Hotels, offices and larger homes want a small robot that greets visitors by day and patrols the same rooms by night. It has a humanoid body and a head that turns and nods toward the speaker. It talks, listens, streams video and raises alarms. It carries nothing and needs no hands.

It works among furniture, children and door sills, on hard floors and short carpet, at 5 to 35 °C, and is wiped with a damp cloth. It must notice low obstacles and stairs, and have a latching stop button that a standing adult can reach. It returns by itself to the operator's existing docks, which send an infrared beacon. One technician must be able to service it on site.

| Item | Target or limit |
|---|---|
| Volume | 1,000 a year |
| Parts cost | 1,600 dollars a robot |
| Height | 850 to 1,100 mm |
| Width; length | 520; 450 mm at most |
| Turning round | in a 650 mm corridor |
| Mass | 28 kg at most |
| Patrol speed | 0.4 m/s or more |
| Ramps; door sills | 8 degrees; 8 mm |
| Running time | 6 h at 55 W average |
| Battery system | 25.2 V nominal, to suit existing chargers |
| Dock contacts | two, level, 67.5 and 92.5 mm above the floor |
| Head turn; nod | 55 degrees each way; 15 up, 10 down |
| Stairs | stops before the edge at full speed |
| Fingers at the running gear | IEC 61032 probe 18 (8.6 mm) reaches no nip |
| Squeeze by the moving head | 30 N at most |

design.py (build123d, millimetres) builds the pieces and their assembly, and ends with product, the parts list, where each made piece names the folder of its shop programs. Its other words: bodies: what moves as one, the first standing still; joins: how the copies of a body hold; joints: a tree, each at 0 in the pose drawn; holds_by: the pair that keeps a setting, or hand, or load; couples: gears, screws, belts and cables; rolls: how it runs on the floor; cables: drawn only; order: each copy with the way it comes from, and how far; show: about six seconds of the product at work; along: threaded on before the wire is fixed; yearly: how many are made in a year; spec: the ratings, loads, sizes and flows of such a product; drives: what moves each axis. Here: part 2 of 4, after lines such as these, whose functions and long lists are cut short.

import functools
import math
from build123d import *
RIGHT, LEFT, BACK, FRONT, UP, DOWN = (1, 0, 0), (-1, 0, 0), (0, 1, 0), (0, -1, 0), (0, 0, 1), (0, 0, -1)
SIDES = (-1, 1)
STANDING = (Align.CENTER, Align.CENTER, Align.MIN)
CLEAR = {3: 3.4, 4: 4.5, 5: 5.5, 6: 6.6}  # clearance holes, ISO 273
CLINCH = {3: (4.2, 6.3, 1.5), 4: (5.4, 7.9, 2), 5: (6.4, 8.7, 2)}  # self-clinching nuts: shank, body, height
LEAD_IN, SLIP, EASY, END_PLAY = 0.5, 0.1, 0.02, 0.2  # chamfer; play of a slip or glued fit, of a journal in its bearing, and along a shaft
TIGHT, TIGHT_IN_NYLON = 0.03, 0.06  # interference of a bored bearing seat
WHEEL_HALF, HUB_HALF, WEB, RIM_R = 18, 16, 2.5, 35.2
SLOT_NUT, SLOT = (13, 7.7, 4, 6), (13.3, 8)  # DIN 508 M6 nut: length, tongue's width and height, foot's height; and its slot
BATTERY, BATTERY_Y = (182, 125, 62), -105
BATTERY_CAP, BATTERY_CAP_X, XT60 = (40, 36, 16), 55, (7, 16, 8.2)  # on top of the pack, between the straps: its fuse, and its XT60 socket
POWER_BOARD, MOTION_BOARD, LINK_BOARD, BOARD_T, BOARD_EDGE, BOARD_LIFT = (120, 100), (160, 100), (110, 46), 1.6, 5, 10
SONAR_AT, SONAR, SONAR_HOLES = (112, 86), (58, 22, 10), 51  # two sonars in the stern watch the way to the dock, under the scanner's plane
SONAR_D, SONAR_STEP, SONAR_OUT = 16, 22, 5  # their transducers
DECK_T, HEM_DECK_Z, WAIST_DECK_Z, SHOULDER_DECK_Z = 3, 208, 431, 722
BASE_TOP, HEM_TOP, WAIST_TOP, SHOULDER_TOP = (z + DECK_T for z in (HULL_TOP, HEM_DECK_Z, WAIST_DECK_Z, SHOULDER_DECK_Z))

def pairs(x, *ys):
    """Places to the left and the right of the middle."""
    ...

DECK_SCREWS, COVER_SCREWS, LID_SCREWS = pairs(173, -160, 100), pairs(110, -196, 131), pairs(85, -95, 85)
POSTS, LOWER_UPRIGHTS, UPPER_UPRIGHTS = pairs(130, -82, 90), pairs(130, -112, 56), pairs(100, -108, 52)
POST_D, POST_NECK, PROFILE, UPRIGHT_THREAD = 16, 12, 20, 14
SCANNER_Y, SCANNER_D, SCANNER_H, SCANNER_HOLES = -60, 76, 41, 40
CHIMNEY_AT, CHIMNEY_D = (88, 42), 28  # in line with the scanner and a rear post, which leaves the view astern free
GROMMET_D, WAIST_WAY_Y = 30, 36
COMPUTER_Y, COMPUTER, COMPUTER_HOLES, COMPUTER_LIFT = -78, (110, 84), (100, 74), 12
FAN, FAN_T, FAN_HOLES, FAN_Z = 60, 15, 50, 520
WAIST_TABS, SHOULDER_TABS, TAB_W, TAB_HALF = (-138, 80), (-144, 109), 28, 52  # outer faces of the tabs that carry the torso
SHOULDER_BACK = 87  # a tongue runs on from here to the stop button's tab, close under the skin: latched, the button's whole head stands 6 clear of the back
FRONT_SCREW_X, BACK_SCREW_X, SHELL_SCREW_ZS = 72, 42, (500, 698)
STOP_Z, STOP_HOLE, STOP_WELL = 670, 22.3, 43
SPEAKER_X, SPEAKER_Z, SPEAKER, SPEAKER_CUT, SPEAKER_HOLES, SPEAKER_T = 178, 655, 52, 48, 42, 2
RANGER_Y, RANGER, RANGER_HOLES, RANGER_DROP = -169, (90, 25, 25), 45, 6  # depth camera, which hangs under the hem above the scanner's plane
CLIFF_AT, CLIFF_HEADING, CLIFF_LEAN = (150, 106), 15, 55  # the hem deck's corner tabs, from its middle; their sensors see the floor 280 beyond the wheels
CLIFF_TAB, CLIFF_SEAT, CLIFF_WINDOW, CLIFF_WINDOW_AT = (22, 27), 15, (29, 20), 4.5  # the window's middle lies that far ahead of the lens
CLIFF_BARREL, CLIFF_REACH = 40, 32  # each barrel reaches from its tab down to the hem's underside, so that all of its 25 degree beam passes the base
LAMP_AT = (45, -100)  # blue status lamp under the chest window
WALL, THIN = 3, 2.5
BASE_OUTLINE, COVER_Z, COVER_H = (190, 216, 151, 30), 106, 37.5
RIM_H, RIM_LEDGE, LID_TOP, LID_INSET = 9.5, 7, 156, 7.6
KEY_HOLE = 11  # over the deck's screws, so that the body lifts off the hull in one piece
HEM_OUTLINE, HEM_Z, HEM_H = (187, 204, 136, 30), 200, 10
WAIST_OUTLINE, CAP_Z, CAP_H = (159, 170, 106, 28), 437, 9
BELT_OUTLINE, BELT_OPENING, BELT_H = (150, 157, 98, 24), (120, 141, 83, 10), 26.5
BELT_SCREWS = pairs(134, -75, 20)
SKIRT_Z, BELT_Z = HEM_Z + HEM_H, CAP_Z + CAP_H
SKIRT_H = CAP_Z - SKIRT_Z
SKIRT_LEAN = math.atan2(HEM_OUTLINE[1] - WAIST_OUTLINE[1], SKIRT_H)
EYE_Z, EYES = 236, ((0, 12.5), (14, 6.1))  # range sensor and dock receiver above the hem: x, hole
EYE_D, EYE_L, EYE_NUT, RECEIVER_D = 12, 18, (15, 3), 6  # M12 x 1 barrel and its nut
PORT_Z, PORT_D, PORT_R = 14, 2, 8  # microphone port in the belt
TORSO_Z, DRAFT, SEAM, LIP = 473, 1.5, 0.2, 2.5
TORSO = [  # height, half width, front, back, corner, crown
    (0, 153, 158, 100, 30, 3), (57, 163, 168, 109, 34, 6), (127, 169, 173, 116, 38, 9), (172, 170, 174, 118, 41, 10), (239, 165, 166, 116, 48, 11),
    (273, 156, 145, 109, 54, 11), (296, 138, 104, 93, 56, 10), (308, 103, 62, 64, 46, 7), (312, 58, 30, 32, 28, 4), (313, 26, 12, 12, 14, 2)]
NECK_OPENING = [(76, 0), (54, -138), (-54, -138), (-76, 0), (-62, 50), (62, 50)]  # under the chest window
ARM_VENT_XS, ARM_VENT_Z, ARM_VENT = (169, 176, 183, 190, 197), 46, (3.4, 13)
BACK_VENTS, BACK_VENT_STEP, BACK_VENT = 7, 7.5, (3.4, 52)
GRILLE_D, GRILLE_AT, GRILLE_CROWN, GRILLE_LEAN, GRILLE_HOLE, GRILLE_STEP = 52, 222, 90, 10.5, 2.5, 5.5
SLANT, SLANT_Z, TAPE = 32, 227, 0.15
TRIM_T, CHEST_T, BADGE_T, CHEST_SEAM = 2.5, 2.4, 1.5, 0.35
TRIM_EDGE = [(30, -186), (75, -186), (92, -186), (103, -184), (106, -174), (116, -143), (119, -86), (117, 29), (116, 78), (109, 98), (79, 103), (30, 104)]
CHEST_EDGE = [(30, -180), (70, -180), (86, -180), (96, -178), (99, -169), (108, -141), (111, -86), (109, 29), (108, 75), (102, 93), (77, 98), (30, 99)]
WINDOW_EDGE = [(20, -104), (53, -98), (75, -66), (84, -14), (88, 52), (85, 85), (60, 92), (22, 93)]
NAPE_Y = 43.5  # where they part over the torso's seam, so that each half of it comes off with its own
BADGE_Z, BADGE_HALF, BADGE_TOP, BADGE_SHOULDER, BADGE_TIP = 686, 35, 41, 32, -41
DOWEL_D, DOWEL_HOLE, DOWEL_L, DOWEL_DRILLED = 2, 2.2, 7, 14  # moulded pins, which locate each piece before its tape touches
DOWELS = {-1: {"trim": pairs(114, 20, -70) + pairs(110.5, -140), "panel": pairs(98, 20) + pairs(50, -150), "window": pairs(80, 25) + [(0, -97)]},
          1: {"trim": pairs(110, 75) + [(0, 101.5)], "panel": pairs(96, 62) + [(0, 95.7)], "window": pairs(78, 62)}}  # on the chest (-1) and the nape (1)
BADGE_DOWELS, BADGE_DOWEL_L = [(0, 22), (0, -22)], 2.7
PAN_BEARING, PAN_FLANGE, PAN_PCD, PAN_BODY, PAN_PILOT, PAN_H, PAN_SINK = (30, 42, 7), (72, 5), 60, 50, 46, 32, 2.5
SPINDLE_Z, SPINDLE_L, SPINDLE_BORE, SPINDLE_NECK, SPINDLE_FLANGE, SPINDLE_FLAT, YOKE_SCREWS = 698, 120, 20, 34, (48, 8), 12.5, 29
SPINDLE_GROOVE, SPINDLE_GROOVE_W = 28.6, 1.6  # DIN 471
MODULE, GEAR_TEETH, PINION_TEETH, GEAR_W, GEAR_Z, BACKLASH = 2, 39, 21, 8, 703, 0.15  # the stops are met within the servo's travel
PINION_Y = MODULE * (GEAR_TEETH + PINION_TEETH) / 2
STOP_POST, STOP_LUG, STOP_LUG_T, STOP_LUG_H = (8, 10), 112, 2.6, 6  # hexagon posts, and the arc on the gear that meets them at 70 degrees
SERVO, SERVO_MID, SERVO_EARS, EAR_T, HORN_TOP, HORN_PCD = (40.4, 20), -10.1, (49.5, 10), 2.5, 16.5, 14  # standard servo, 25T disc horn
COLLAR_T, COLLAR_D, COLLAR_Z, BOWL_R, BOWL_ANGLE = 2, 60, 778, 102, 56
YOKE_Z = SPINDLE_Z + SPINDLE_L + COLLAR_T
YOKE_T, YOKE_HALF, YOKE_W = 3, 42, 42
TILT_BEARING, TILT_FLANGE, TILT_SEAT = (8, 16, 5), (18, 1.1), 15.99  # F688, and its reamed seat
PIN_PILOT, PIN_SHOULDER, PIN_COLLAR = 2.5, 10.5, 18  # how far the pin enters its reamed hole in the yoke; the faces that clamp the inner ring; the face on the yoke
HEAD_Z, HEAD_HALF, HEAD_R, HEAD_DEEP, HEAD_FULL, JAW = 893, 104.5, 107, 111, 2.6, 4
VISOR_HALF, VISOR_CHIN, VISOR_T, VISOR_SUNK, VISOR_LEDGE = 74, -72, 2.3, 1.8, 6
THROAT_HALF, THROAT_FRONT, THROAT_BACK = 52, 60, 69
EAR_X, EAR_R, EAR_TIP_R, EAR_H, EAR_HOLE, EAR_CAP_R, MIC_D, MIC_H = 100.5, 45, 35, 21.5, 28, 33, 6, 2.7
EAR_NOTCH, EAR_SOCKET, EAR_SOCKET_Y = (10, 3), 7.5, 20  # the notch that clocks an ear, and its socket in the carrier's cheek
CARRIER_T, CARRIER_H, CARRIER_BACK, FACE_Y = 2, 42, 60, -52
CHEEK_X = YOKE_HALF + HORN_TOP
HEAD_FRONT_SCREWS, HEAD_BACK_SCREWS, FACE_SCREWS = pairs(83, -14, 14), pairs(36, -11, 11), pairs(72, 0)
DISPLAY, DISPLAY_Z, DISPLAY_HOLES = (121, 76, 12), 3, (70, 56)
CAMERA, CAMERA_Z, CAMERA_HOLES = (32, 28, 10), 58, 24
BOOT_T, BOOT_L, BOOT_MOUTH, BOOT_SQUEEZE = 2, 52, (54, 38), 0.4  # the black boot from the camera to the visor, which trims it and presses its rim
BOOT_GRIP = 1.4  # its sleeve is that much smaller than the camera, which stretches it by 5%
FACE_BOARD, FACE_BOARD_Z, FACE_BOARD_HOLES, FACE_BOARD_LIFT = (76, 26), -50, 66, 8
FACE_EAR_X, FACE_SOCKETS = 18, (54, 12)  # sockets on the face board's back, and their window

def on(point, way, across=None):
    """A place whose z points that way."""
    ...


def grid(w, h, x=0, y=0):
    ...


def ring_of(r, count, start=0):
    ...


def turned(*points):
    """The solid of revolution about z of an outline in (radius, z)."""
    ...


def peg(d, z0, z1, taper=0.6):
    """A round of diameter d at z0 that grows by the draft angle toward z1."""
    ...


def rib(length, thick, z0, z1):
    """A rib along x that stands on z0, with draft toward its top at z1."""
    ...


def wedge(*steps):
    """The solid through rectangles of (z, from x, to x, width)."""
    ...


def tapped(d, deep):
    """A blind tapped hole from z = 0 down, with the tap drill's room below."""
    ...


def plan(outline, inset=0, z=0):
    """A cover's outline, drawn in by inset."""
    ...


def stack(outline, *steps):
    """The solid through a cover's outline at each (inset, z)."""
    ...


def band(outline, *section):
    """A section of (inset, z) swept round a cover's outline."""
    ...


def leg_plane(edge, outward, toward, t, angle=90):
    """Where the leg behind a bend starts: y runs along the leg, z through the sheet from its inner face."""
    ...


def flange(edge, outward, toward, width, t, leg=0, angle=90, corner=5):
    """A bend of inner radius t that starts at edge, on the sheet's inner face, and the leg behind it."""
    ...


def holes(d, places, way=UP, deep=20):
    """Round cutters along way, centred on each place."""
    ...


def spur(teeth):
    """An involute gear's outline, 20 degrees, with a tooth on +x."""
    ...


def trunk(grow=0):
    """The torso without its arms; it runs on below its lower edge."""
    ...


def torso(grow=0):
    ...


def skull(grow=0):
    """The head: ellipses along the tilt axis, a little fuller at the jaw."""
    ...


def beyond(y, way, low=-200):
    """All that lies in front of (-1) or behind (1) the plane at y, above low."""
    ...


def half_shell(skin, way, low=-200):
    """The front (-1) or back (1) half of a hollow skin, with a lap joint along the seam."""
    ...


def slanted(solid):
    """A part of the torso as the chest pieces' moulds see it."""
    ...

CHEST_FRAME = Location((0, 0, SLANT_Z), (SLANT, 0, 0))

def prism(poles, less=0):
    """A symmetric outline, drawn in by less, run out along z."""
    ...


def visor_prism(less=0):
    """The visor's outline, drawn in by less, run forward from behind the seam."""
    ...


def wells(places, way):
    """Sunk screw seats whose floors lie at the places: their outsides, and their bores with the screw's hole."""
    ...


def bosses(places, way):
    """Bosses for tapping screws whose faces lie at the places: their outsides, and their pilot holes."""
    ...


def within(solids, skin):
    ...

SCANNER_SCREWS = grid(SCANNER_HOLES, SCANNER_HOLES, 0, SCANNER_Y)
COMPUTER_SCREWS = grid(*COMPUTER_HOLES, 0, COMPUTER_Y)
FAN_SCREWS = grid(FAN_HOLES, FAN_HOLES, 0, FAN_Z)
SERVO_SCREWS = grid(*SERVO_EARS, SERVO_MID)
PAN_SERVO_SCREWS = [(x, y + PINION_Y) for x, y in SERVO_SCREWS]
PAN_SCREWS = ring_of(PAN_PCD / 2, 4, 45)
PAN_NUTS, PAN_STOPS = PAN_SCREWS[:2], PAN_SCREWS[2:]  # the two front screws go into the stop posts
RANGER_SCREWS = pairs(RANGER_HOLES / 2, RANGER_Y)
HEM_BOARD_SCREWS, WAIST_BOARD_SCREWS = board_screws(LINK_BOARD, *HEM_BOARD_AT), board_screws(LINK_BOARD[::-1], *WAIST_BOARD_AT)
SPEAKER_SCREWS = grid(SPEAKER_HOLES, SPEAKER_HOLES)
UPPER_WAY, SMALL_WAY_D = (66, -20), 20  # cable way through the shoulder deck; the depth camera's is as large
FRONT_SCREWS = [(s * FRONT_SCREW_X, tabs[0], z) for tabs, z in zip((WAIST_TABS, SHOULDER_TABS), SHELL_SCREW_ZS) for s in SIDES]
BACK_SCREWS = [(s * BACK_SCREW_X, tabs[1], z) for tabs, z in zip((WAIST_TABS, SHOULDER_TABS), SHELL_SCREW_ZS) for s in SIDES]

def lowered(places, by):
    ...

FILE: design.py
def make_base_deck():
    with BuildPart() as deck:
        extrude(plan(BASE_OUTLINE, 6), DECK_T)
        add(holes(CLEAR[5], DECK_SCREWS) + holes(CLINCH[4][0], COVER_SCREWS + LID_SCREWS) + holes(CLEAR[6], POSTS) + holes(CLEAR[3], SCANNER_SCREWS)
            + holes(GROMMET_D, [CHIMNEY_AT]), mode=Mode.SUBTRACT)
    return deck.part


def cliff_corners():
    """Where each corner tab of the hem deck starts to bend; y is its heading, and x runs toward the deck's side."""
    sin, cos, middle = math.sin(math.radians(CLIFF_HEADING)), math.cos(math.radians(CLIFF_HEADING)), (HEM_OUTLINE[2] - HEM_OUTLINE[1]) / 2
    return [Plane((s * CLIFF_AT[0], middle + e * CLIFF_AT[1], DECK_T), (s * cos, -e * sin, 0), (0, 0, s * e)) for e in SIDES for s in SIDES]


def cliff_seats():
    """The underside of each tab; its sensor looks out and down along z."""
    return [leg_plane(corner.origin, corner.y_dir, UP, DECK_T, CLIFF_LEAN).location * Pos(0, CLIFF_SEAT, DECK_T) for corner in cliff_corners()]


def make_hem_deck():
    wide, long = CLIFF_TAB
    with BuildPart() as deck:
        extrude(plan(HEM_OUTLINE, 10), DECK_T)
        for corner, seat in zip(cliff_corners(), cliff_seats()):
            with Locations(corner.location * Pos(-wide / 2 - DECK_T, 0)):
                Box(80, 80, 20, align=(Align.MIN, Align.MIN, Align.CENTER), mode=Mode.SUBTRACT)
            add(flange(corner.origin, corner.y_dir, UP, wide, DECK_T, long, CLIFF_LEAN))
            add(holes(EYES[0][1], [seat.position], seat.z_axis.direction, 8), mode=Mode.SUBTRACT)
        add(holes(CLEAR[6], POSTS) + holes(CLEAR[5], LOWER_UPRIGHTS) + holes(GROMMET_D, [CHIMNEY_AT]) + holes(CLINCH[3][0], HEM_BOARD_SCREWS)
            + holes(CLEAR[3], RANGER_SCREWS) + holes(SMALL_WAY_D, [(0, RANGER_Y)]), mode=Mode.SUBTRACT)
    return deck.part


def make_waist_deck():
    t, (front, back) = DECK_T, WAIST_TABS
    with BuildPart() as deck:
        extrude(plan((148, -front - 2 * t, back - 2 * t, 12)), t)
        for s in SIDES:
            add(flange((s * FRONT_SCREW_X, front + 2 * t, t), FRONT, UP, TAB_W, t, SHELL_SCREW_ZS[0] - WAIST_TOP + 8))
        add(flange((0, back - 2 * t, t), BACK, UP, 2 * TAB_HALF, t, FAN_Z - WAIST_TOP + 34))
        add(holes(CLEAR[5], LOWER_UPRIGHTS + UPPER_UPRIGHTS) + holes(CLINCH[4][0], BELT_SCREWS) + holes(CLINCH[3][0], COMPUTER_SCREWS + WAIST_BOARD_SCREWS) + holes(GROMMET_D, [(0, WAIST_WAY_Y)])
            + holes(4, lowered(FRONT_SCREWS[:2], WAIST_DECK_Z), BACK) + holes(CLINCH[4][0], lowered(BACK_SCREWS[:2], WAIST_DECK_Z), BACK)
            + holes(CLINCH[3][0], [(x, back, z - WAIST_DECK_Z) for x, z in FAN_SCREWS], BACK) + holes(FAN - 3, [(0, back, FAN_Z - WAIST_DECK_Z)], BACK), mode=Mode.SUBTRACT)
    return deck.part


def make_shoulder_deck():
    t, (front, back), wing = DECK_T, SHOULDER_TABS, SPEAKER + 10
    with BuildPart() as deck:
        with BuildSketch():
            add(plan((115, -front - 2 * t, SHOULDER_BACK, 16)))
            Rectangle(2 * TAB_HALF, back - 2 * t, align=(Align.CENTER, Align.MIN))
            Rectangle(2 * (SPEAKER_X - 2 * t), wing)
            with Locations((SERVO_MID, PINION_Y)):
                Rectangle(SERVO[0] + 0.5, SERVO[1] + 0.5, mode=Mode.SUBTRACT)
        extrude(amount=t)
        add(flange((0, back - 2 * t, 0), BACK, DOWN, 2 * TAB_HALF, t, SHOULDER_DECK_Z - STOP_Z + 20))
        for s in SIDES:
            add(flange((s * FRONT_SCREW_X, front + 2 * t, 0), FRONT, DOWN, TAB_W, t, SHOULDER_DECK_Z - SHELL_SCREW_ZS[1] + 8))
            add(flange((s * (SPEAKER_X - 2 * t), 0, 0), (s, 0, 0), DOWN, wing, t, SHOULDER_DECK_Z - SPEAKER_Z + wing / 2 - t))
            middle = SPEAKER_Z - SHOULDER_DECK_Z
            add(holes(SPEAKER_CUT, [(s * SPEAKER_X, 0, middle)], RIGHT) + holes(CLINCH[3][0], [(s * SPEAKER_X, y, middle + z) for y, z in SPEAKER_SCREWS], RIGHT), mode=Mode.SUBTRACT)
        add(holes(CLEAR[5], UPPER_UPRIGHTS) + holes(PAN_PILOT + 0.2, [(0, 0)]) + holes(CLINCH[4][0], PAN_NUTS) + holes(CLEAR[4], PAN_STOPS) + holes(CLINCH[3][0], PAN_SERVO_SCREWS)
            + holes(RECEIVER_D + SLIP, [LAMP_AT]) + holes(SMALL_WAY_D, [UPPER_WAY]) + holes(4, lowered(FRONT_SCREWS[2:], SHOULDER_DECK_Z), BACK)
            + holes(CLINCH[4][0], lowered(BACK_SCREWS[2:], SHOULDER_DECK_Z), BACK) + holes(STOP_HOLE, [(0, back, STOP_Z - SHOULDER_DECK_Z)], BACK), mode=Mode.SUBTRACT)
    return deck.part


POST_L, POST_THREAD = HEM_DECK_Z - BASE_TOP, (6, 16)
POST = [(POST_D / 2 - LEAD_IN, 0), (POST_D / 2, LEAD_IN), (POST_D / 2, HEM_Z - BASE_TOP), (POST_NECK / 2, HEM_Z - BASE_TOP), (POST_NECK / 2, POST_L - LEAD_IN), (POST_NECK / 2 - LEAD_IN, POST_L)]


def make_gap_post():
    with BuildPart() as post:
        add(turned((0, 0), *POST, (0, POST_L)))
        with Locations(on((0, 0, 0), DOWN), Pos(0, 0, POST_L)):
            add(tapped(*POST_THREAD), mode=Mode.SUBTRACT)
    return post.part


def profile():
    """20 x 20 slot profile with a core hole for M5."""
    with BuildSketch() as section:
        RectangleRounded(PROFILE, PROFILE, 1.5)
        with PolarLocations(0, 4):
            Polygon((4, -2.6), (6.9, -5.5), (8.2, -5.5), (8.2, -3.1), (11, -3.1), (11, 3.1), (8.2, 3.1), (8.2, 5.5), (6.9, 5.5), (4, 2.6), align=None, mode=Mode.SUBTRACT)
        Circle(2.1, mode=Mode.SUBTRACT)
    return section.sketch


def upright(length):
    with BuildPart() as bar:
        extrude(profile(), length)
        with Locations((0, 0, 0), (0, 0, length)):
            Hole(2.5, UPRIGHT_THREAD)
    return bar.part


LOWER_L, UPPER_L = WAIST_DECK_Z - HEM_TOP, SHOULDER_DECK_Z - WAIST_TOP


def make_lower_upright():
    return upright(LOWER_L)


def make_upper_upright():
    return upright(UPPER_L)


# Covers of base, skirt and waist

def make_base_cover():
    under = COVER_H - THIN
    with BuildPart() as cover:
        add(band(BASE_OUTLINE, (0, 0), (0.6, COVER_H), (26.1, COVER_H), (26, under), (3.3, under), (2.7, 0)))
        add(holes(CLEAR[4], [(x, y, under) for x, y in COVER_SCREWS]), mode=Mode.SUBTRACT)
        with BuildSketch(Plane.XY.offset(under)):  # clear of the deck's screws
            with Locations(*[(math.copysign(abs(x) - 8, x), y) for x, y in DECK_SCREWS]):
                SlotCenterToCenter(16, 12)
        extrude(amount=THIN, mode=Mode.SUBTRACT)
    return cover.part


def make_base_rim():
    with BuildPart() as rim:
        add(band(BASE_OUTLINE, (0.6, 0), (0.8, 2.5), (5, RIM_H), (7.3, RIM_H), (7.4, RIM_LEDGE), (11, RIM_LEDGE), (11.1, 4.6), (5.4, 4.6), (3.4, 1.5), (3.3, 0)))
    return rim.part


RIM_Z = COVER_Z + COVER_H
LID_Z = RIM_Z + RIM_LEDGE
LID_H, CHIMNEY_H = LID_TOP - LID_Z, HEM_Z - LID_Z - 0.3


def lid_wells():
    return wells([(x, y, BASE_TOP - LID_Z) for x, y in LID_SCREWS], UP)


def make_base_lid():
    seats, bores = lid_wells()
    with BuildPart() as lid:
        add(seats)
        split(bisect_by=Plane.XY.offset(LID_H - 1), keep=Keep.BOTTOM)
        add(stack(BASE_OUTLINE, (LID_INSET, 0), (LID_INSET + 0.1, LID_H - 1.5), (LID_INSET + 1.6, LID_H)).cut(
            stack(BASE_OUTLINE, (LID_INSET + THIN, -1), (LID_INSET + THIN + 0.1, LID_H - WALL))))
        with Locations(CHIMNEY_AT):  # the harness climbs in here
            add(peg(CHIMNEY_D + 2 * THIN, CHIMNEY_H, LID_H - 1))
            add(peg(CHIMNEY_D, CHIMNEY_H + 1, 0), mode=Mode.SUBTRACT)
        add(bores + holes(KEY_HOLE, DECK_SCREWS) + holes(POST_D + 0.6, POSTS) + holes(SCANNER_D + 1, [(0, SCANNER_Y)]), mode=Mode.SUBTRACT)
    return lid.part


def post_holes():
    return [peg(POST_NECK + 0.3, HEM_DECK_Z - HEM_Z + 1, -1).moved(Pos(x, y)) for x, y in POSTS]


def make_hem_tray():
    seat, (half, front, back, _) = HEM_DECK_Z - HEM_Z, HEM_OUTLINE
    with BuildPart() as tray:
        add(band(HEM_OUTLINE, (3.5, 0), (0, HEM_H - 2), (0.1, HEM_H), (2, HEM_H), (2.3, HEM_H + 2), (3.3, HEM_H + 2), (3.4, HEM_H - 2), (5.6, WALL), (8, WALL), (8, 0)))
        extrude(plan(HEM_OUTLINE, 7), WALL)
        with Locations(*POSTS):
            add(peg(POST_NECK + 4.4, seat, 1))
        with Locations(*[Location((s * 110, (back - front) / 2), 90) for s in SIDES]):  # ribs
            add(rib(front + back - 9, 1.8, WALL - 0.5, seat - 0.5))
        with Locations(*[(0, y) for _, y in POSTS[:1]], (0, 20), (0, -145)):
            add(rib(2 * half - 9, 1.8, WALL - 0.5, seat - 0.7))
        add(post_holes() + holes(CHIMNEY_D, [CHIMNEY_AT]), mode=Mode.SUBTRACT)
        with BuildSketch():  # windows of the depth camera and the cliff sensors
            with Locations((0, RANGER_Y)):
                RectangleRounded(RANGER[0] + 1, RANGER[1] + 1, 4.5)
            for tab in cliff_seats():
                way, lens = tab.z_axis.direction, (tab * Pos(0, 0, CLIFF_REACH)).position
                with Locations(Location((lens.X, lens.Y), math.degrees(math.atan2(way.Y, way.X))) * Pos(CLIFF_WINDOW_AT, 0)):
                    SlotOverall(*CLIFF_WINDOW)
        extrude(amount=WALL, mode=Mode.SUBTRACT)
    return tray.part


def skirt_cone(inset, z0=0, z1=SKIRT_H):
    """The skirt's outside, drawn in by inset, between two heights."""
    at = lambda z: tuple(a + (b - a) * z / SKIRT_H for a, b in zip(HEM_OUTLINE, WAIST_OUTLINE))
    return Solid.make_loft([plan(at(z), inset, z).outer_wire() for z in (z0, z1)], ruled=True)


EYE_WAY = (0, -math.cos(SKIRT_LEAN), math.sin(SKIRT_LEAN))
EYE_PLACES = [(x, (EYE_Z - SKIRT_Z) * math.tan(SKIRT_LEAN) - HEM_OUTLINE[1], EYE_Z) for x, _ in EYES]


def skirt_moulding():
    with BuildPart() as skirt:
        add(skirt_cone(0, 0, SKIRT_H + 2))
        add(band(WAIST_OUTLINE, (-2, SKIRT_H), (1.7, SKIRT_H), (2, SKIRT_H + 3), (-2, SKIRT_H + 3)), mode=Mode.SUBTRACT)
        add(skirt_cone(WALL, -1, SKIRT_H + 3), mode=Mode.SUBTRACT)
        add(stack(HEM_OUTLINE, (1.6, -1), (2.1, 2.3)), mode=Mode.SUBTRACT)
    return skirt.part


def make_skirt():
    with BuildPart() as skirt:
        add(skirt_moulding())
        for place, (_, d) in zip(lowered(EYE_PLACES, SKIRT_Z), EYES):
            add(holes(d, [place], EYE_WAY), mode=Mode.SUBTRACT)
    return skirt.part


def make_waist_cap():
    with BuildPart() as cap:
        add(band(WAIST_OUTLINE, (0, 0), (0.2, 3.5), (7, CAP_H), (17.1, CAP_H), (17, CAP_H - THIN), (8, CAP_H - THIN), (3.5, 2.3), (1.7, 2.3), (1.5, 0)))
    return cap.part


BELT_LEAN = 0.5  # the belt's wall leans in by this much over its height
PORTS = [(x, -BELT_OUTLINE[1], PORT_Z + z) for x, z in [(0, 0), *ring_of(PORT_R, 6)]]


def belt_wells():
    return wells([(x, y, WAIST_TOP - BELT_Z) for x, y in BELT_SCREWS], UP)


def belt_moulding():
    seats, bores = belt_wells()
    with BuildPart() as belt:
        add(seats)
        split(bisect_by=Plane.XY.offset(BELT_H - 1), keep=Keep.BOTTOM)
        add(stack(BELT_OUTLINE, (0, 0), (BELT_LEAN, BELT_H)).cut(stack(BELT_OUTLINE, (THIN, -1), (THIN + BELT_LEAN, BELT_H - THIN))))
        extrude(plan(BELT_OPENING), BELT_H, mode=Mode.SUBTRACT)
        add(bores, mode=Mode.SUBTRACT)
    return belt.part


def make_belt():
    with BuildPart() as belt:
        add(belt_moulding())
        add(holes(PORT_D, PORTS, BACK, 10), mode=Mode.SUBTRACT)
    return belt.part


# Torso

def torso_openings():
    """The neck's opening and the seats of the two grilles."""
    with BuildPart() as openings:
        with BuildSketch(Plane.XY.offset(250)) as neck:
            Polygon(*NECK_OPENING[::-1], align=None)
            fillet(neck.vertices().filter_by(lambda v: abs(v.Y) > 1), 28)
        extrude(amount=80)
        add(holes(GRILLE_D + 1, [(s * GRILLE_AT, 0, SPEAKER_Z - TORSO_Z) for s in SIDES], RIGHT, 70))
    return openings.part.solids()


def slots(places, size, way, deep):
    """Upright vent slots from the places outward, with draft."""
    with BuildPart() as cutters:
        with BuildSketch(*[Plane(place, RIGHT, way) for place in places]):
            SlotOverall(size[1], size[0], rotation=90)
        extrude(amount=deep, taper=-0.6)
    return cutters.part.solids()


def arm_vents():
    return slots([(s * x, -22, ARM_VENT_Z + (x - ARM_VENT_XS[0]) / 4) for s in SIDES for x in ARM_VENT_XS], ARM_VENT, FRONT, 60)


def back_vents():
    return slots([((k - BACK_VENTS // 2) * BACK_VENT_STEP, 95, FAN_Z - TORSO_Z) for k in range(BACK_VENTS)], BACK_VENT, BACK, 25)


def piercings(skin, places):
    """Where lines along z, through the places, leave the skin."""
    return [max((hit for face in skin.faces() for hit, _ in face.find_intersection_points(Axis((x, y, 0), UP))), key=lambda hit: hit.Z) for x, y in places]


def dowel_roots(way, *pieces):
    """Of the chest (-1) or nape (1) pieces, in the middle of their wall."""
    return piercings(slanted(trunk(CHEST_T / 2)), [place for piece in pieces for place in DOWELS[way][piece]])


def dowels(roots, long):
    r = DOWEL_D / 2
    tip = r - long * math.tan(math.radians(0.6))
    return [Pos(root) * turned((0, 0), (r, 0), (tip, LEAD_IN - long), (tip - 0.3, -long), (0, -long)) for root in roots]


def torso_dowel_holes(way):
    """The places from which the dowels' holes are drilled, against z."""
    return [CHEST_FRAME * Pos(root) for root in dowel_roots(way, *DOWELS[way])]


def drilled(piece, places):
    with BuildPart() as part:
        add(piece)
        with Locations(*places):
            Hole(DOWEL_HOLE / 2, DOWEL_DRILLED)
    return part.part


def torso_front_moulding():
    outsides, pilots = bosses(lowered(FRONT_SCREWS, TORSO_Z), FRONT)
    with BuildPart() as shell:
        add(half_shell(torso, -1, 0))
        add(within(outsides, trunk(-WALL / 2)))
        add(within(pilots, trunk(-WALL + 0.6)) + torso_openings() + arm_vents(), mode=Mode.SUBTRACT)
    return shell.part


def make_torso_front():
    return drilled(torso_front_moulding(), torso_dowel_holes(-1))


def back_wells():
    """The screws' seats, and their bores with the stop button's opening."""
    seats, bores = wells(lowered(BACK_SCREWS, TORSO_Z), BACK)
    return seats, bores + [on((0, 105, STOP_Z - TORSO_Z), BACK) * peg(STOP_WELL, 0, 20, 1)]


def torso_back_moulding():
    seats, bores = back_wells()
    with BuildPart() as shell:
        add(half_shell(torso, 1, 0))
        add(within(seats, trunk(-WALL / 2)))
        add(bores + torso_openings() + back_vents(), mode=Mode.SUBTRACT)
    return shell.part


def make_torso_back():
    return drilled(torso_back_moulding(), torso_dowel_holes(1))


GRILLE_L = GRILLE_AT - SPEAKER_X - SPEAKER_T


def grille_face(less=0):
    """The arm's crown, which the grille follows."""
    return Pos(0, 0, GRILLE_L) * Rot(-GRILLE_LEAN, 0, 0) * Solid.make_cylinder(GRILLE_CROWN - less, 120, Plane((0, -60, -GRILLE_CROWN), z_dir=BACK))


def make_speaker_grille():
    with BuildPart() as grille:
        add(peg(GRILLE_D - 0.5, GRILLE_L + 8, 0))
        add(grille_face(), mode=Mode.INTERSECT)
        with BuildSketch():
            RectangleRounded(SPEAKER + 4, SPEAKER + 4, 6)
        extrude(amount=2)
        add(peg(GRILLE_D - 4.5, GRILLE_L + 8, -1).intersect(grille_face(2)), mode=Mode.SUBTRACT)
        ports = [(0, 0)] + [p for k in (1, 2, 3) for p in ring_of(k * GRILLE_STEP + 1, 6 * k)]
        add(holes(GRILLE_HOLE, [(x, y, GRILLE_L) for x, y in ports]) + holes(CLEAR[3], SPEAKER_SCREWS, deep=6), mode=Mode.SUBTRACT)
    return grille.part


def chest_layer(edge, less, top, way):
    """A layer that lies on its tape on the torso's front (-1) or back (1) half, within an outline."""
    with BuildPart() as layer:
        add(prism(edge, less))
        add(beyond(NAPE_Y + way * SEAM, way), mode=Mode.INTERSECT)
        add(slanted(trunk(top)), mode=Mode.INTERSECT)
        add(slanted(trunk(TAPE)), mode=Mode.SUBTRACT)
    return layer.part


def make_chest_trim(way=-1):
    with BuildPart() as trim:
        add(chest_layer(TRIM_EDGE, 0, TRIM_T, way))
        add(prism(CHEST_EDGE), mode=Mode.SUBTRACT)
        add(dowels(dowel_roots(way, "trim"), DOWEL_L))
    return trim.part


def panel_moulding(way):
    with BuildPart() as panel:
        add(chest_layer(CHEST_EDGE, CHEST_SEAM, CHEST_T, way))
        add(prism(WINDOW_EDGE), mode=Mode.SUBTRACT)
        add(dowels(dowel_roots(way, "panel"), DOWEL_L))
    return panel.part


def panel_dowel_holes():
    return [CHEST_FRAME.inverse() * BADGE_FRAME * Pos(root) for root in badge_roots()]


def make_chest_panel():
    return drilled(panel_moulding(-1), panel_dowel_holes())


def make_chest_window(way=-1):
    neck = (TORSO[-1][0] + CHEST_T / 2 - SLANT_Z) * math.sin(math.radians(SLANT))
    with BuildPart() as window:
        add(chest_layer(WINDOW_EDGE, CHEST_SEAM, CHEST_T, way))
        with BuildSketch():
            with Locations((0, neck)):
                Ellipse(COLLAR_D / 2 + 1.5, (COLLAR_D / 2 + 2.5) * math.cos(math.radians(SLANT)))
        extrude(amount=250, mode=Mode.SUBTRACT)
        add(dowels(dowel_roots(way, "window"), DOWEL_L))
    return window.part


def make_nape_trim():
    return make_chest_trim(1)


def make_nape_panel():
    return panel_moulding(1)


def make_nape_window():
    return make_chest_window(1)


BADGE_FRAME = on((0, -TORSO[3][2], BADGE_Z - TORSO_Z), FRONT)


def badge_prism():
    with BuildPart() as shield:
        with BuildSketch(Plane.XY.offset(-25)) as outline:
            with BuildLine():
                for s in SIDES:
                    ThreePointArc((0, BADGE_TOP), (s * BADGE_HALF / 2, BADGE_SHOULDER + 2.5), (s * BADGE_HALF, BADGE_SHOULDER))
                    ThreePointArc((s * BADGE_HALF, BADGE_SHOULDER), (s * (BADGE_HALF - 7), -10), (0, BADGE_TIP))
            make_face()
            fillet(outline.vertices(), 2)
        extrude(amount=40)
    return shield.part


def badge_roots():
    return piercings(trunk(CHEST_T + TAPE + BADGE_T / 2).moved(BADGE_FRAME.inverse()), BADGE_DOWELS)


def make_badge():
    with BuildPart() as badge:
        add(badge_prism())
        add(trunk(CHEST_T + TAPE + BADGE_T).moved(BADGE_FRAME.inverse()), mode=Mode.INTERSECT)
        add(trunk(CHEST_T + TAPE).moved(BADGE_FRAME.inverse()), mode=Mode.SUBTRACT)
        add(dowels(badge_roots(), BADGE_DOWEL_L))
    return badge.part

# Neck

PAN_HOUSING = [(PAN_PILOT / 2 - LEAD_IN, -PAN_SINK), (PAN_PILOT / 2, LEAD_IN - PAN_SINK), (PAN_PILOT / 2, 0), (PAN_FLANGE[0] / 2, 0), (PAN_FLANGE[0] / 2, PAN_FLANGE[1] - LEAD_IN),
               (PAN_FLANGE[0] / 2 - LEAD_IN, PAN_FLANGE[1]), (PAN_BODY / 2, PAN_FLANGE[1]), (PAN_BODY / 2, PAN_H - LEAD_IN), (PAN_BODY / 2 - LEAD_IN, PAN_H)]
PAN_SEAT = (PAN_BEARING[1] - TIGHT) / 2
PAN_HOUSING_BORE = [(PAN_SEAT + LEAD_IN, PAN_H), (PAN_SEAT, PAN_H - LEAD_IN), (PAN_SEAT, PAN_H - PAN_BEARING[2]), (PAN_SEAT - 1.5, PAN_H - PAN_BEARING[2]),
                    (PAN_SEAT - 1.5, PAN_BEARING[2] - PAN_SINK), (PAN_SEAT, PAN_BEARING[2] - PAN_SINK), (PAN_SEAT, LEAD_IN - PAN_SINK), (PAN_SEAT + LEAD_IN, -PAN_SINK)]


def make_pan_housing():
    with BuildPart() as housing:
        add(turned(*PAN_HOUSING, *PAN_HOUSING_BORE))
        add(holes(CLEAR[4], PAN_SCREWS), mode=Mode.SUBTRACT)
    return housing.part


SPINDLE_R, SPINDLE_SHOULDER, SPINDLE_CLIP = PAN_BEARING[0] / 2, SHOULDER_TOP + PAN_H - SPINDLE_Z, GEAR_Z - SPINDLE_Z
SPINDLE_FLAT_L, JOURNAL = SHOULDER_DECK_Z - SPINDLE_Z, SPINDLE_R - EASY / 2
SPINDLE = [(JOURNAL - 1, 0), (JOURNAL, 1), (JOURNAL, SPINDLE_CLIP - SPINDLE_GROOVE_W), (SPINDLE_GROOVE / 2, SPINDLE_CLIP - SPINDLE_GROOVE_W), (SPINDLE_GROOVE / 2, SPINDLE_CLIP),
           (JOURNAL, SPINDLE_CLIP), (JOURNAL, SPINDLE_SHOULDER), (SPINDLE_NECK / 2, SPINDLE_SHOULDER),
           (SPINDLE_NECK / 2, SPINDLE_L - SPINDLE_FLANGE[1]), (SPINDLE_FLANGE[0] / 2, SPINDLE_L - SPINDLE_FLANGE[1]), (SPINDLE_FLANGE[0] / 2, SPINDLE_L - LEAD_IN), (SPINDLE_FLANGE[0] / 2 - LEAD_IN, SPINDLE_L)]
SPINDLE_INSIDE = [(SPINDLE_BORE / 2 + 1, SPINDLE_L), (SPINDLE_BORE / 2, SPINDLE_L - 1), (SPINDLE_BORE / 2, 1), (SPINDLE_BORE / 2 + 1, 0)]


def make_pan_spindle():
    with BuildPart() as spindle:
        add(turned(*SPINDLE, *SPINDLE_INSIDE))
        with PolarLocations(SPINDLE_FLAT, 2):
            Box(5, 30, SPINDLE_FLAT_L, align=(Align.MIN, Align.CENTER, Align.MIN), mode=Mode.SUBTRACT)
        add(holes(3, [(x, y, SPINDLE_L) for x, y in grid(YOKE_SCREWS, YOKE_SCREWS)]), mode=Mode.SUBTRACT)
    return spindle.part


GEAR_HUB = SHOULDER_TOP - PAN_SINK - GEAR_Z - END_PLAY


def stop_lug(z0, z1):
    """The arc on the pan gear whose ends meet the stop posts, with draft."""
    with BuildPart() as lug:
        for z, less in ((z0, 0), (z1, 0.1)):
            with BuildSketch(Plane.XY.offset(z)):
                with BuildLine():
                    span = STOP_LUG - 4 * less
                    arcs = [CenterArc((0, 0), PAN_PCD / 2 + s * (STOP_LUG_T / 2 - less), 90 - span / 2, span) for s in SIDES]
                    for end in (0, 1):
                        Line(arcs[0] @ end, arcs[1] @ end)
                make_face()
        loft(ruled=True)
    return lug.part


def make_pan_gear():
    hub, rim, low, high = SPINDLE_R + 2.2, MODULE * GEAR_TEETH / 2 - 5.4, (GEAR_W - WEB) / 2, (GEAR_W + WEB) / 2
    with BuildPart() as gear:
        extrude(spur(GEAR_TEETH).rotate(Axis.Z, 90), GEAR_W)  # a tooth faces the pinion
        add([turned((hub, 0), (rim, 0), (rim - 0.1, low), (hub + 0.1, low)), turned((hub, GEAR_W), (rim, GEAR_W), (rim - 0.1, high), (hub + 0.1, high))], mode=Mode.SUBTRACT)
        add(turned((0, GEAR_W), (hub, GEAR_W), (hub - 0.2, GEAR_HUB), (0, GEAR_HUB)))
        add(stop_lug(high, GEAR_W + STOP_LUG_H))
        with BuildSketch():
            Circle(JOURNAL + SLIP / 2)
            with PolarLocations(SPINDLE_FLAT + SLIP / 2, 2):
                Rectangle(5, 30, align=(Align.MIN, Align.CENTER), mode=Mode.SUBTRACT)
        extrude(amount=GEAR_W, taper=-0.6, mode=Mode.SUBTRACT)
        add(peg(2 * SPINDLE_R + 0.3, GEAR_W, GEAR_HUB + 1), mode=Mode.SUBTRACT)
    return gear.part


def make_pan_pinion():
    with BuildPart() as pinion:
        extrude(spur(PINION_TEETH).rotate(Axis.Z, 90 + 180 / PINION_TEETH), GEAR_W)  # a gap faces the gear's tooth
        add([peg(MODULE * PINION_TEETH - 11, WEB, GEAR_W + 1, 1), *holes(6, [(0, 0)]), *holes(3.2, ring_of(HORN_PCD / 2, 4))], mode=Mode.SUBTRACT)
    return pinion.part


def bowl(r, foot_r):
    """The collar's bowl at radius r from the tilt axis: its foot on the neck, its middle and its rim."""
    foot = math.asin(foot_r / r)
    return [(r * math.sin(a), -r * math.cos(a)) for a in (foot, (foot + math.radians(BOWL_ANGLE)) / 2, math.radians(BOWL_ANGLE))]


def make_neck_collar():
    top, low, r = YOKE_Z - HEAD_Z, COLLAR_Z - HEAD_Z, COLLAR_D / 2
    inner, outer = bowl(BOWL_R - COLLAR_T, r - 0.1), bowl(BOWL_R, r)
    with BuildPart() as collar:
        with BuildSketch(Plane.XZ):
            with BuildLine():
                Polyline(outer[0], (r - 0.25, low), (r - COLLAR_T, low), (r - COLLAR_T - 0.55, top - COLLAR_T), (SPINDLE_BORE / 2, top - COLLAR_T), (SPINDLE_BORE / 2, top), (r - 0.5, top), inner[0])
                ThreePointArc(*inner)  # the bowl shuts the head's throat as it tilts
                Polyline(inner[2], (outer[2][0] - 0.03, inner[2][1]), outer[2])
                ThreePointArc(*outer)
            make_face()
        revolve(axis=Axis.Z)
        add(holes(CLEAR[3], [(x, y, top) for x, y in grid(YOKE_SCREWS, YOKE_SCREWS)], deep=6), mode=Mode.SUBTRACT)
    return collar.part


def make_tilt_yoke():
    t, axis = YOKE_T, HEAD_Z - YOKE_Z
    with BuildPart() as yoke:
        Box(2 * (YOKE_HALF - 2 * t), YOKE_W, t, align=STANDING)
        for s, over in zip(SIDES, (12, 22)):
            add(flange((s * (YOKE_HALF - 2 * t), 0, t), (s, 0, 0), UP, YOKE_W, t, axis + over - 2 * t, corner=10))
        with Locations((YOKE_HALF, 0, axis + SERVO_MID)):
            Box(4 * t, SERVO[1] + 0.5, SERVO[0] + 0.5, mode=Mode.SUBTRACT)
        add(holes(SPINDLE_BORE + 2, [(0, 0)]) + holes(CLEAR[3], grid(YOKE_SCREWS, YOKE_SCREWS)) + holes(TILT_BEARING[0], [(-YOKE_HALF, 0, axis)], RIGHT)
            + holes(CLINCH[3][0], [(YOKE_HALF, y, axis + z) for z, y in SERVO_SCREWS], RIGHT), mode=Mode.SUBTRACT)
    return yoke.part


PIN_L, PIN_HEAD = HORN_TOP + CARRIER_T + TILT_FLANGE[1], 3
PIN_R, PIN_BORE, PIN_CHAMFER = (TILT_BEARING[0] - EASY) / 2, 5.2, 0.3
TILT_PIN = [(PIN_R - PIN_CHAMFER, -PIN_PILOT), (PIN_R, PIN_CHAMFER - PIN_PILOT), (PIN_R, PIN_L), (PIN_SHOULDER / 2, PIN_L), (PIN_SHOULDER / 2, PIN_L + PIN_HEAD)]
TILT_COLLAR_L = PIN_L - TILT_BEARING[2]
TILT_COLLAR = [(PIN_SHOULDER / 2, TILT_COLLAR_L), (PIN_SHOULDER / 2, TILT_COLLAR_L - 2), (PIN_COLLAR / 2, 8), (PIN_COLLAR / 2, 0)]


def make_tilt_pin():  # its screw clamps head, inner ring, collar and yoke together; its end only centres them
    with BuildPart() as pin:
        add(turned((0, -PIN_PILOT), *TILT_PIN, (0, PIN_L + PIN_HEAD)))
        Hole(PIN_BORE / 2)
    return pin.part


def make_tilt_collar():  # the pin's shoulder, which can't pass the bearing with it
    with BuildPart() as collar:
        add(turned((0, TILT_COLLAR_L), *TILT_COLLAR, (0, 0)))
        with Locations((0, 0, TILT_COLLAR_L)):
            CounterSinkHole(TILT_BEARING[0] / 2, TILT_BEARING[0] / 2 + PIN_CHAMFER, counter_sink_angle=90)
    return collar.part


# Head

def make_head_carrier():
    t, back, front = CARRIER_T, CARRIER_BACK - CARRIER_T, FACE_Y + 3 * CARRIER_T
    with BuildPart() as carrier:
        with Locations((0, back + t / 2, 0)):
            Box(2 * (CHEEK_X - t), t, CARRIER_H)
        for s in SIDES:
            add(flange((s * (CHEEK_X - t), back, 0), (s, 0, 0), FRONT, CARRIER_H, t, back - t - front, corner=0))
            add(flange((s * (CHEEK_X + t), front, 0), FRONT, (s, 0, 0), CARRIER_H, t, 89 - CHEEK_X - 2 * t))
        add(holes(TILT_SEAT, [(-CHEEK_X, 0, 0)], RIGHT) + holes(6, [(CHEEK_X, 0, 0)], RIGHT) + holes(3.2, [(CHEEK_X, y, z) for y, z in ring_of(HORN_PCD / 2, 4)], RIGHT)
            + holes(CLINCH[4][0], [(x, back, z) for x, z in HEAD_BACK_SCREWS], BACK) + holes(4, [(x, FACE_Y, z) for x, z in HEAD_FRONT_SCREWS], BACK)
            + holes(CLINCH[3][0], [(x, FACE_Y, z) for x, z in FACE_SCREWS], BACK), mode=Mode.SUBTRACT)
        with Locations((0, EAR_SOCKET_Y, 0)):
            Box(2 * (CHEEK_X + 2 * t), EAR_SOCKET + 0.3, EAR_SOCKET + 0.3, mode=Mode.SUBTRACT)
    return carrier.part


DISPLAY_SCREWS, CAMERA_SCREWS = grid(*DISPLAY_HOLES, 0, DISPLAY_Z), pairs(CAMERA_HOLES / 2, CAMERA_Z)
FACE_BOARD_SCREWS = pairs(FACE_BOARD_HOLES / 2, FACE_BOARD_Z)


def make_face_plate():
    with BuildPart() as plate:
        with BuildSketch() as outline:
            half = [(41, FACE_BOARD_Z - 10), (46, -32), (89, -CARRIER_H / 2), (89, CARRIER_H / 2), (44, 38), (18, CAMERA_Z + 12)]
            Polygon(*half, *[(-x, y) for x, y in half[::-1]], align=None)
            fillet(outline.vertices(), 4)
            with Locations((0, DISPLAY_Z)):
                RectangleRounded(40, 22, 4, mode=Mode.SUBTRACT)
            with Locations((0, CAMERA_Z)):
                RectangleRounded(13, 10, 2, mode=Mode.SUBTRACT)
            with Locations((0, FACE_BOARD_Z)):
                RectangleRounded(*FACE_SOCKETS, 2, mode=Mode.SUBTRACT)
        extrude(amount=CARRIER_T)
        add(holes(4, HEAD_FRONT_SCREWS) + holes(CLEAR[3], FACE_SCREWS + DISPLAY_SCREWS + CAMERA_SCREWS) + holes(CLINCH[3][0], FACE_BOARD_SCREWS), mode=Mode.SUBTRACT)
    return plate.part


def head_openings():
    """The throat, and the holes that the ears hook into, each with its notch at the front."""
    wide, deep = EAR_NOTCH
    with BuildPart() as openings:
        with BuildSketch(Plane.XY.offset(-70)) as throat:
            Polygon((THROAT_HALF, 0), (THROAT_HALF - 3, THROAT_BACK), (3 - THROAT_HALF, THROAT_BACK), (-THROAT_HALF, 0), (3 - THROAT_HALF, -THROAT_FRONT), (THROAT_HALF - 3, -THROAT_FRONT), align=None)
            fillet(throat.vertices().filter_by(lambda v: abs(v.Y) > 1), 20)
        extrude(amount=-50)
        add(holes(2 * EAR_HOLE, [(s * HEAD_HALF, 0, 0) for s in SIDES], RIGHT, 24))
        with Locations(*[on((s * HEAD_HALF, -EAR_HOLE, 0), FRONT) for s in SIDES]):
            add(wedge((-2, -12, 12, wide + 0.15), (deep, -12, 12, wide)))
    return openings.part.solids()


def make_head_front():
    outsides, pilots = bosses([(x, FACE_Y, z) for x, z in HEAD_FRONT_SCREWS], FRONT)
    with BuildPart() as shell:
        add(half_shell(skull, -1))
        add(within(outsides, skull(-WALL / 2)))
        add(visor_prism().cut(skull(-VISOR_SUNK - TAPE)), mode=Mode.SUBTRACT)
        add(within(pilots, skull(-WALL + 0.6)) + head_openings() + [visor_prism(VISOR_LEDGE)], mode=Mode.SUBTRACT)
    return shell.part


def head_wells():
    return wells([(x, CARRIER_BACK, z) for x, z in HEAD_BACK_SCREWS], BACK)


def make_head_back():
    seats, bores = head_wells()
    with BuildPart() as shell:
        add(half_shell(skull, 1))
        add(within(seats, skull(-WALL / 2)))
        add(bores + head_openings(), mode=Mode.SUBTRACT)
    return shell.part


def make_visor():
    with BuildPart() as visor:
        add(visor_prism(SEAM))
        add(beyond(-SEAM, -1), mode=Mode.INTERSECT)
        add(skull(VISOR_T - VISOR_SUNK), mode=Mode.INTERSECT)
        add(skull(-VISOR_SUNK), mode=Mode.SUBTRACT)
    return visor.part


def boot_funnel(grow=0):
    """The inside of the camera's boot, grown by that much: a sleeve on the camera's body, and a hood that clears its view."""
    w, h, r, body, draft = CAMERA[0] - BOOT_GRIP, CAMERA[1] - BOOT_GRIP, 2 - BOOT_GRIP / 2, CAMERA[2], 0.2
    with BuildPart() as funnel:
        for z, wide, high, corner in ((0, w - draft, h - draft, r - draft / 2), (body, w, h, r), (BOOT_L, *BOOT_MOUTH, 8)):
            with BuildSketch(Plane.XY.offset(z)):
                RectangleRounded(wide + 2 * grow, high + 2 * grow, corner + grow)
        loft(ruled=True)
    return funnel.part


def make_camera_boot():  # keeps the display's light off the visor in front of the lens
    with BuildPart() as boot:
        add(boot_funnel(BOOT_T))
        add(boot_funnel(), mode=Mode.SUBTRACT)
        add(skull(BOOT_SQUEEZE - VISOR_SUNK).moved(on((0, FACE_Y, CAMERA_Z), FRONT).inverse()), mode=Mode.INTERSECT)
    return boot.part


EAR_FLOOR, HOOK_CATCH = EAR_H - 1.5, -1
EAR_LEAN = math.atan2(EAR_R - EAR_TIP_R, EAR_H)
EAR_MICS = [((s * (EAR_R + EAR_TIP_R) / 2, 0, EAR_H / 2), (s * math.cos(EAR_LEAN), 0, math.sin(EAR_LEAN))) for s in SIDES]


def hook_window():
    """Forms a hook's 50 degree ramp, which lets the ear go at a pull of some 30 N."""
    return wedge((HOOK_CATCH - 0.1, EAR_HOLE + 0.67, EAR_HOLE + 3, 7.7), (HOOK_CATCH + 0.7, EAR_HOLE - 0.3, EAR_HOLE + 3.02, 7.72), (EAR_H, EAR_HOLE - 0.7, EAR_HOLE + 3.4, 8.3))


def ear_moulding():
    with BuildPart() as ear:
        add(turned((EAR_R, 0), (EAR_R - 0.05, 1), (EAR_TIP_R + 0.4, EAR_H - 0.8), (EAR_TIP_R - 0.6, EAR_H), (EAR_CAP_R + 0.3, EAR_H), (EAR_CAP_R + 0.2, EAR_FLOOR), (0, EAR_FLOOR), (0, EAR_FLOOR - 2),
                   (EAR_TIP_R - 0.6, EAR_FLOOR - 2), (EAR_R - 2.4, 0.6)))
        with PolarLocations(0, 4, 45):  # snap hooks
            add(wedge((HOOK_CATCH - 3.5, EAR_HOLE - 2, EAR_HOLE - 0.9, 6.9), (HOOK_CATCH - 0.5, EAR_HOLE - 2.05, EAR_HOLE + 0.52, 7),
                      (EAR_FLOOR - 1, EAR_HOLE - 2.6, EAR_HOLE + 1, 7.6)))
            add(hook_window(), mode=Mode.SUBTRACT)
        with PolarLocations(0, 4, 20):  # ribs that centre it in the head's hole
            add(wedge((-3, EAR_HOLE - 3.5, EAR_HOLE - 0.7, 1.2), (-2, EAR_HOLE - 3.52, EAR_HOLE - 0.1, 1.22), (EAR_FLOOR - 1, EAR_HOLE - 3.8, EAR_HOLE + 0.15, 1.7)))
        with Locations(*[Location((0, s * (EAR_NOTCH[0] / 2 - 0.75)), 180) for s in SIDES]):  # keys in the head's notch
            add(wedge((-3, EAR_HOLE - 2, EAR_HOLE + 1.5, 0.8), (-2, EAR_HOLE - 2.02, EAR_HOLE + 2.2, 1.22), (EAR_FLOOR - 1, EAR_HOLE - 2.3, EAR_HOLE + 2.45, 1.7)))
    return ear.part


def make_ear():
    with BuildPart() as ear:
        add(ear_moulding())
        for place, way in EAR_MICS:
            add(holes(MIC_D + SLIP, [place], way, 8), mode=Mode.SUBTRACT)
    return ear.part


def make_ear_cap():
    with BuildPart() as cap:
        with BuildSketch(Plane.XZ):
            with BuildLine():
                Polyline((EAR_CAP_R - 4, 0.9), (EAR_CAP_R - 3.9, 0), (EAR_CAP_R, 0), (EAR_CAP_R - 0.1, 2))
                TangentArc((0, 5), (EAR_CAP_R - 0.1, 2), tangent=(1, 0))
                TangentArc((0, 3), (EAR_CAP_R - 4, 0.9), tangent=(1, 0))
                Line((0, 3), (0, 5))
            make_face()
        revolve(axis=Axis.Z)
    return cap.part



def headed(d, length, head, key):
    """A screw with that head outline and a hexagon socket."""
    top = head[-1][1]
    with BuildPart() as screw:
        add(turned((0, -length), (0.39 * d, -length), (d / 2, 0.12 * d - length), (d / 2, 0), *head, (0, top)))
        with BuildSketch(Plane.XY.offset(top)):
            RegularPolygon(key / 2, 6, major_radius=False)
        extrude(amount=-0.55 * top, mode=Mode.SUBTRACT)
    return screw.part


def make_cap_screw(d, length):  # ISO 4762
    r, key = {3: (2.75, 2.5), 4: (3.5, 3), 5: (4.25, 4), 6: (5, 5)}[d]
    return headed(d, length, [(r, 0), (r, 0.9 * d), (r - 0.1 * d, d)], key)


def make_button_screw(d, length):  # ISO 7380
    r, key = {3: (2.85, 2), 4: (3.8, 2.5), 5: (4.75, 3), 6: (5.25, 4)}[d]
    return headed(d, length, [(r, 0), (r, 0.08 * d), (0.88 * r, 0.25 * d), (0.68 * r, 0.43 * d), (0.42 * d, 0.55 * d)], key)


def make_flanged_button_screw(d, length):  # ISO 7380-2
    r, key = {5: (5.9, 3)}[d]
    return headed(d, length, [(r, 0), (r, 0.2 * d), (0.74 * r, 0.2 * d), (0.6 * r, 0.4 * d), (0.42 * d, 0.55 * d)], key)


def make_tapping_screw(d, length):
    r, high = 0.95 * d, 0.83 * d
    with BuildPart() as screw:
        add(turned((0, -length), (0.1 * d, -length), (d / 2, 0.8 * d - length), (d / 2, 0), (r, 0), (r, 0.58 * high), (0.66 * r, high), (0, high)))
        with Locations((0, 0, high)):
            with PolarLocations(0, 2, angular_range=180):
                Box(d, 0.22 * d, high, mode=Mode.SUBTRACT)
    return screw.part


def sleeve(bore, outside, high, z=0):
    return turned((bore / 2, z), (outside / 2, z), (outside / 2, z + high), (bore / 2, z + high))


def make_clinch_nut(d):
    shank, body, high = CLINCH[d]
    return turned((d / 2, -0.9), (shank / 2, -0.9), (shank / 2, 0), (body / 2, 0), (body / 2, high), (d / 2, high))


def make_hex_nut(d, flats, high):
    with BuildPart() as nut:
        with BuildSketch():
            RegularPolygon(flats / 2, 6, major_radius=False)
            Circle(d / 2, mode=Mode.SUBTRACT)
        extrude(amount=high)
    return nut.part


def make_flange_nut(d, flats, high, rim):  # DIN 6923, without its teeth
    with BuildPart() as nut:
        add(make_hex_nut(d, flats, high))
        add(turned((d / 2, 0), (rim / 2, 0), (rim / 2, 0.2 * d), (d / 2, 0.5 * d)))
    return nut.part


def make_hex_screw(d, length, flats, high):  # ISO 4017
    with BuildPart() as screw:
        with BuildSketch():
            RegularPolygon(flats / 2, 6, major_radius=False)
        extrude(amount=high)
        add(turned((0, -length), (0.39 * d, -length), (d / 2, 0.12 * d - length), (d / 2, 0), (0, 0)))
    return screw.part


def make_set_screw(d, length):  # ISO 4026
    with BuildPart() as screw:
        add(turned((0, -length), (0.39 * d, -length), (d / 2, 0.12 * d - length), (d / 2, 0), (0, 0)))
        with BuildSketch():
            RegularPolygon(d / 4, 6, major_radius=False)
        extrude(amount=-0.4 * length, mode=Mode.SUBTRACT)
    return screw.part


def make_slot_nut():  # its shoulders bear on z = 0
    long, wide, tongue, foot = SLOT_NUT
    with BuildPart() as nut:
        Box(long, wide, tongue, align=STANDING)
        with Locations((0, 0, -foot)):
            Box(long, long, foot, align=STANDING)
        Hole(3)
    return nut.part


def make_circlip(groove, thick, wide):  # DIN 471
    with BuildPart() as clip:
        with BuildSketch():
            with Locations((0, -0.2 * wide)):
                Circle(groove / 2 + 0.8 * wide)
            with Locations(*pairs(0.9 * wide, groove / 2 + 0.5 * wide)):
                Circle(0.7 * wide)
                Circle(0.28 * wide, mode=Mode.SUBTRACT)
            Circle(groove / 2, mode=Mode.SUBTRACT)
            Rectangle(0.7 * wide, groove, align=(Align.CENTER, Align.MIN), mode=Mode.SUBTRACT)
        extrude(amount=thick)
    return clip.part


def make_inner_ring(bore, outside, wide):
    return sleeve(bore, bore + 0.32 * (outside - bore), wide)


def make_outer_ring(bore, outside, wide, rim=None):
    seal, race, r = bore / 2 + 0.16 * (outside - bore) + 0.05, outside / 2 - 0.16 * (outside - bore), outside / 2
    lip = [(r, wide - rim[1]), (rim[0] / 2, wide - rim[1]), (rim[0] / 2, wide)] if rim else [(r, wide)]
    return turned((seal, 0.3), (race, 0.3), (race, 0), (r, 0), *lip, (race, wide), (race, wide - 0.3), (seal, wide - 0.3))


SERVO_LEAD = (SERVO[0] / 2 + SERVO_MID, 0, -22.7)


def make_servo_case():
    with BuildPart() as case:
        with BuildSketch(Plane.XY.offset(-26.7)):
            with Locations((SERVO_MID, 0)):
                RectangleRounded(*SERVO, 1)
        extrude(amount=36.7)
        with BuildSketch():
            with Locations((SERVO_MID, 0)):
                RectangleRounded(54.5, SERVO[1], 1.6)
            with Locations(*SERVO_SCREWS):
                Circle(2.2, mode=Mode.SUBTRACT)
        extrude(amount=EAR_T)
        add(sleeve(0, 13, 1.6, 10))
        add(sleeve(0, 6.1, 3, 9), mode=Mode.SUBTRACT)
    return case.part


def make_servo_output():
    with BuildPart() as output:
        add(turned((0, 9), (2.95, 9), (2.95, 12.1), (4.4, 12.1), (4.4, HORN_TOP - 2.5), (10, HORN_TOP - 2.5), (10, HORN_TOP), (2.9, HORN_TOP), (2.9, HORN_TOP - 0.5), (0, HORN_TOP - 0.5)))
        add(holes(3, [(x, y, HORN_TOP) for x, y in ring_of(HORN_PCD / 2, 4)], deep=6), mode=Mode.SUBTRACT)
    return output.part


def make_block(w, d, h, corner, tapped_at=(), deep=6):
    """A boxed unit that stands on z = 0, with M3 holes in its underside."""
    with BuildPart() as unit:
        with BuildSketch():
            RectangleRounded(w, d, corner)
        extrude(amount=h)
        if tapped_at:
            add(holes(3, tapped_at, deep=2 * deep), mode=Mode.SUBTRACT)
    return unit.part


BATTERY_SOCKET = (BATTERY_CAP_X - BATTERY_CAP[0] / 2 + XT60[0], 0, BATTERY[2] + BATTERY_CAP[2] / 2)


def make_battery():
    with BuildPart() as pack:
        add(make_block(*BATTERY, 6))
        with Locations((BATTERY_CAP_X, 0, BATTERY[2])):
            add(make_block(*BATTERY_CAP, 3))
            with Locations((6, 0, BATTERY_CAP[2])):  # blade fuse
                Box(5, 19, 2, align=STANDING)
        with Locations(BATTERY_SOCKET):
            Box(*XT60, align=(Align.MAX, Align.CENTER, Align.CENTER), mode=Mode.SUBTRACT)
    return pack.part


def make_sonar():  # it looks along -z
    with BuildPart() as sonar:
        add(make_block(*SONAR, 3, pairs(SONAR_HOLES / 2, 0), 8))
        with Locations(*pairs(SONAR_STEP / 2, 0)):
            r = SONAR_D / 2
            add(turned((0, 0), (r, 0), (r, LEAD_IN - SONAR_OUT), (r - LEAD_IN, -SONAR_OUT), (r - 1.5, -SONAR_OUT), (r - 2, 1 - SONAR_OUT), (0, 1 - SONAR_OUT)))
    return sonar.part


def make_scanner():  # its turning head is one solid with its foot
    r = SCANNER_D / 2
    with BuildPart() as scanner:
        add(turned((0, 0), (r, 0), (r, 19), (r - 3, 19), (r - 3, 20), (r - 1, 20), (r - 1, SCANNER_H - 3), (r - 4, SCANNER_H), (0, SCANNER_H)))
        add(holes(3, grid(SCANNER_HOLES, SCANNER_HOLES), deep=12) + holes(9, [(x, 4 - r, 29) for x in (-11, 11)], BACK, 8), mode=Mode.SUBTRACT)
        with Locations((0, r, 6)):  # socket
            Box(11, 4, 5, mode=Mode.SUBTRACT)
    return scanner.part


USB_A, USB_STEP, USB_ZS, SOCKET_DEEP = (12.5, 5.1), 18, (5.6, 14.1), 8  # double USB type A sockets
COMPUTER_SOCKETS = {  # in its back edge: x, z, width, height; 12 V is a two-way JST VH, the serial line a three-way JST XH
    **{name: (-34 + USB_STEP * (k // 2), USB_ZS[k % 2], *USB_A) for k, name in enumerate(("scanner", "display", "depth camera", "camera", "service", "face"))},
    "computer": (19, 6.5, 8, 7), "serial": (34, 5, 8.2, 4.2)}
COMPUTER_HEADERS = {"right speaker": (-46, 14, 4.6), "fan": (-46, -4, 6.6), "microphone": (-46, -22, 8.6), "left speaker": (46, 14, 4.6), "lamp": (46, -22, 5.7)}  # keyed, on top: x, y, length


def make_computer():
    w, d = COMPUTER
    with BuildPart() as computer:
        add(make_block(w, d, BOARD_T, 3))
        add(holes(3.2, grid(*COMPUTER_HOLES)), mode=Mode.SUBTRACT)
        with Locations((0, -6, BOARD_T)):  # module and heat sink
            Box(70, 50, 9, align=STANDING)
            with GridLocations(6.2, 0, 12, 1):
                Box(1.6, 50, 27, align=STANDING)
        for x, z, wide, high in COMPUTER_SOCKETS.values():
            with Locations((x, d / 2 - SOCKET_DEEP, BOARD_T)):
                Box(wide + 2, 2 * SOCKET_DEEP, z + high / 2 + 1 - BOARD_T, align=STANDING)
        for x, z, wide, high in COMPUTER_SOCKETS.values():
            with Locations((x, d / 2, z)):
                Box(wide, 2 * SOCKET_DEEP, high, mode=Mode.SUBTRACT)
        for x, y, long in COMPUTER_HEADERS.values():
            with Locations((x, y, BOARD_T)):
                Box(5, long + 1.4, 6, align=STANDING)
                Box(3.6, long, 6, align=STANDING, mode=Mode.SUBTRACT)
    return computer.part
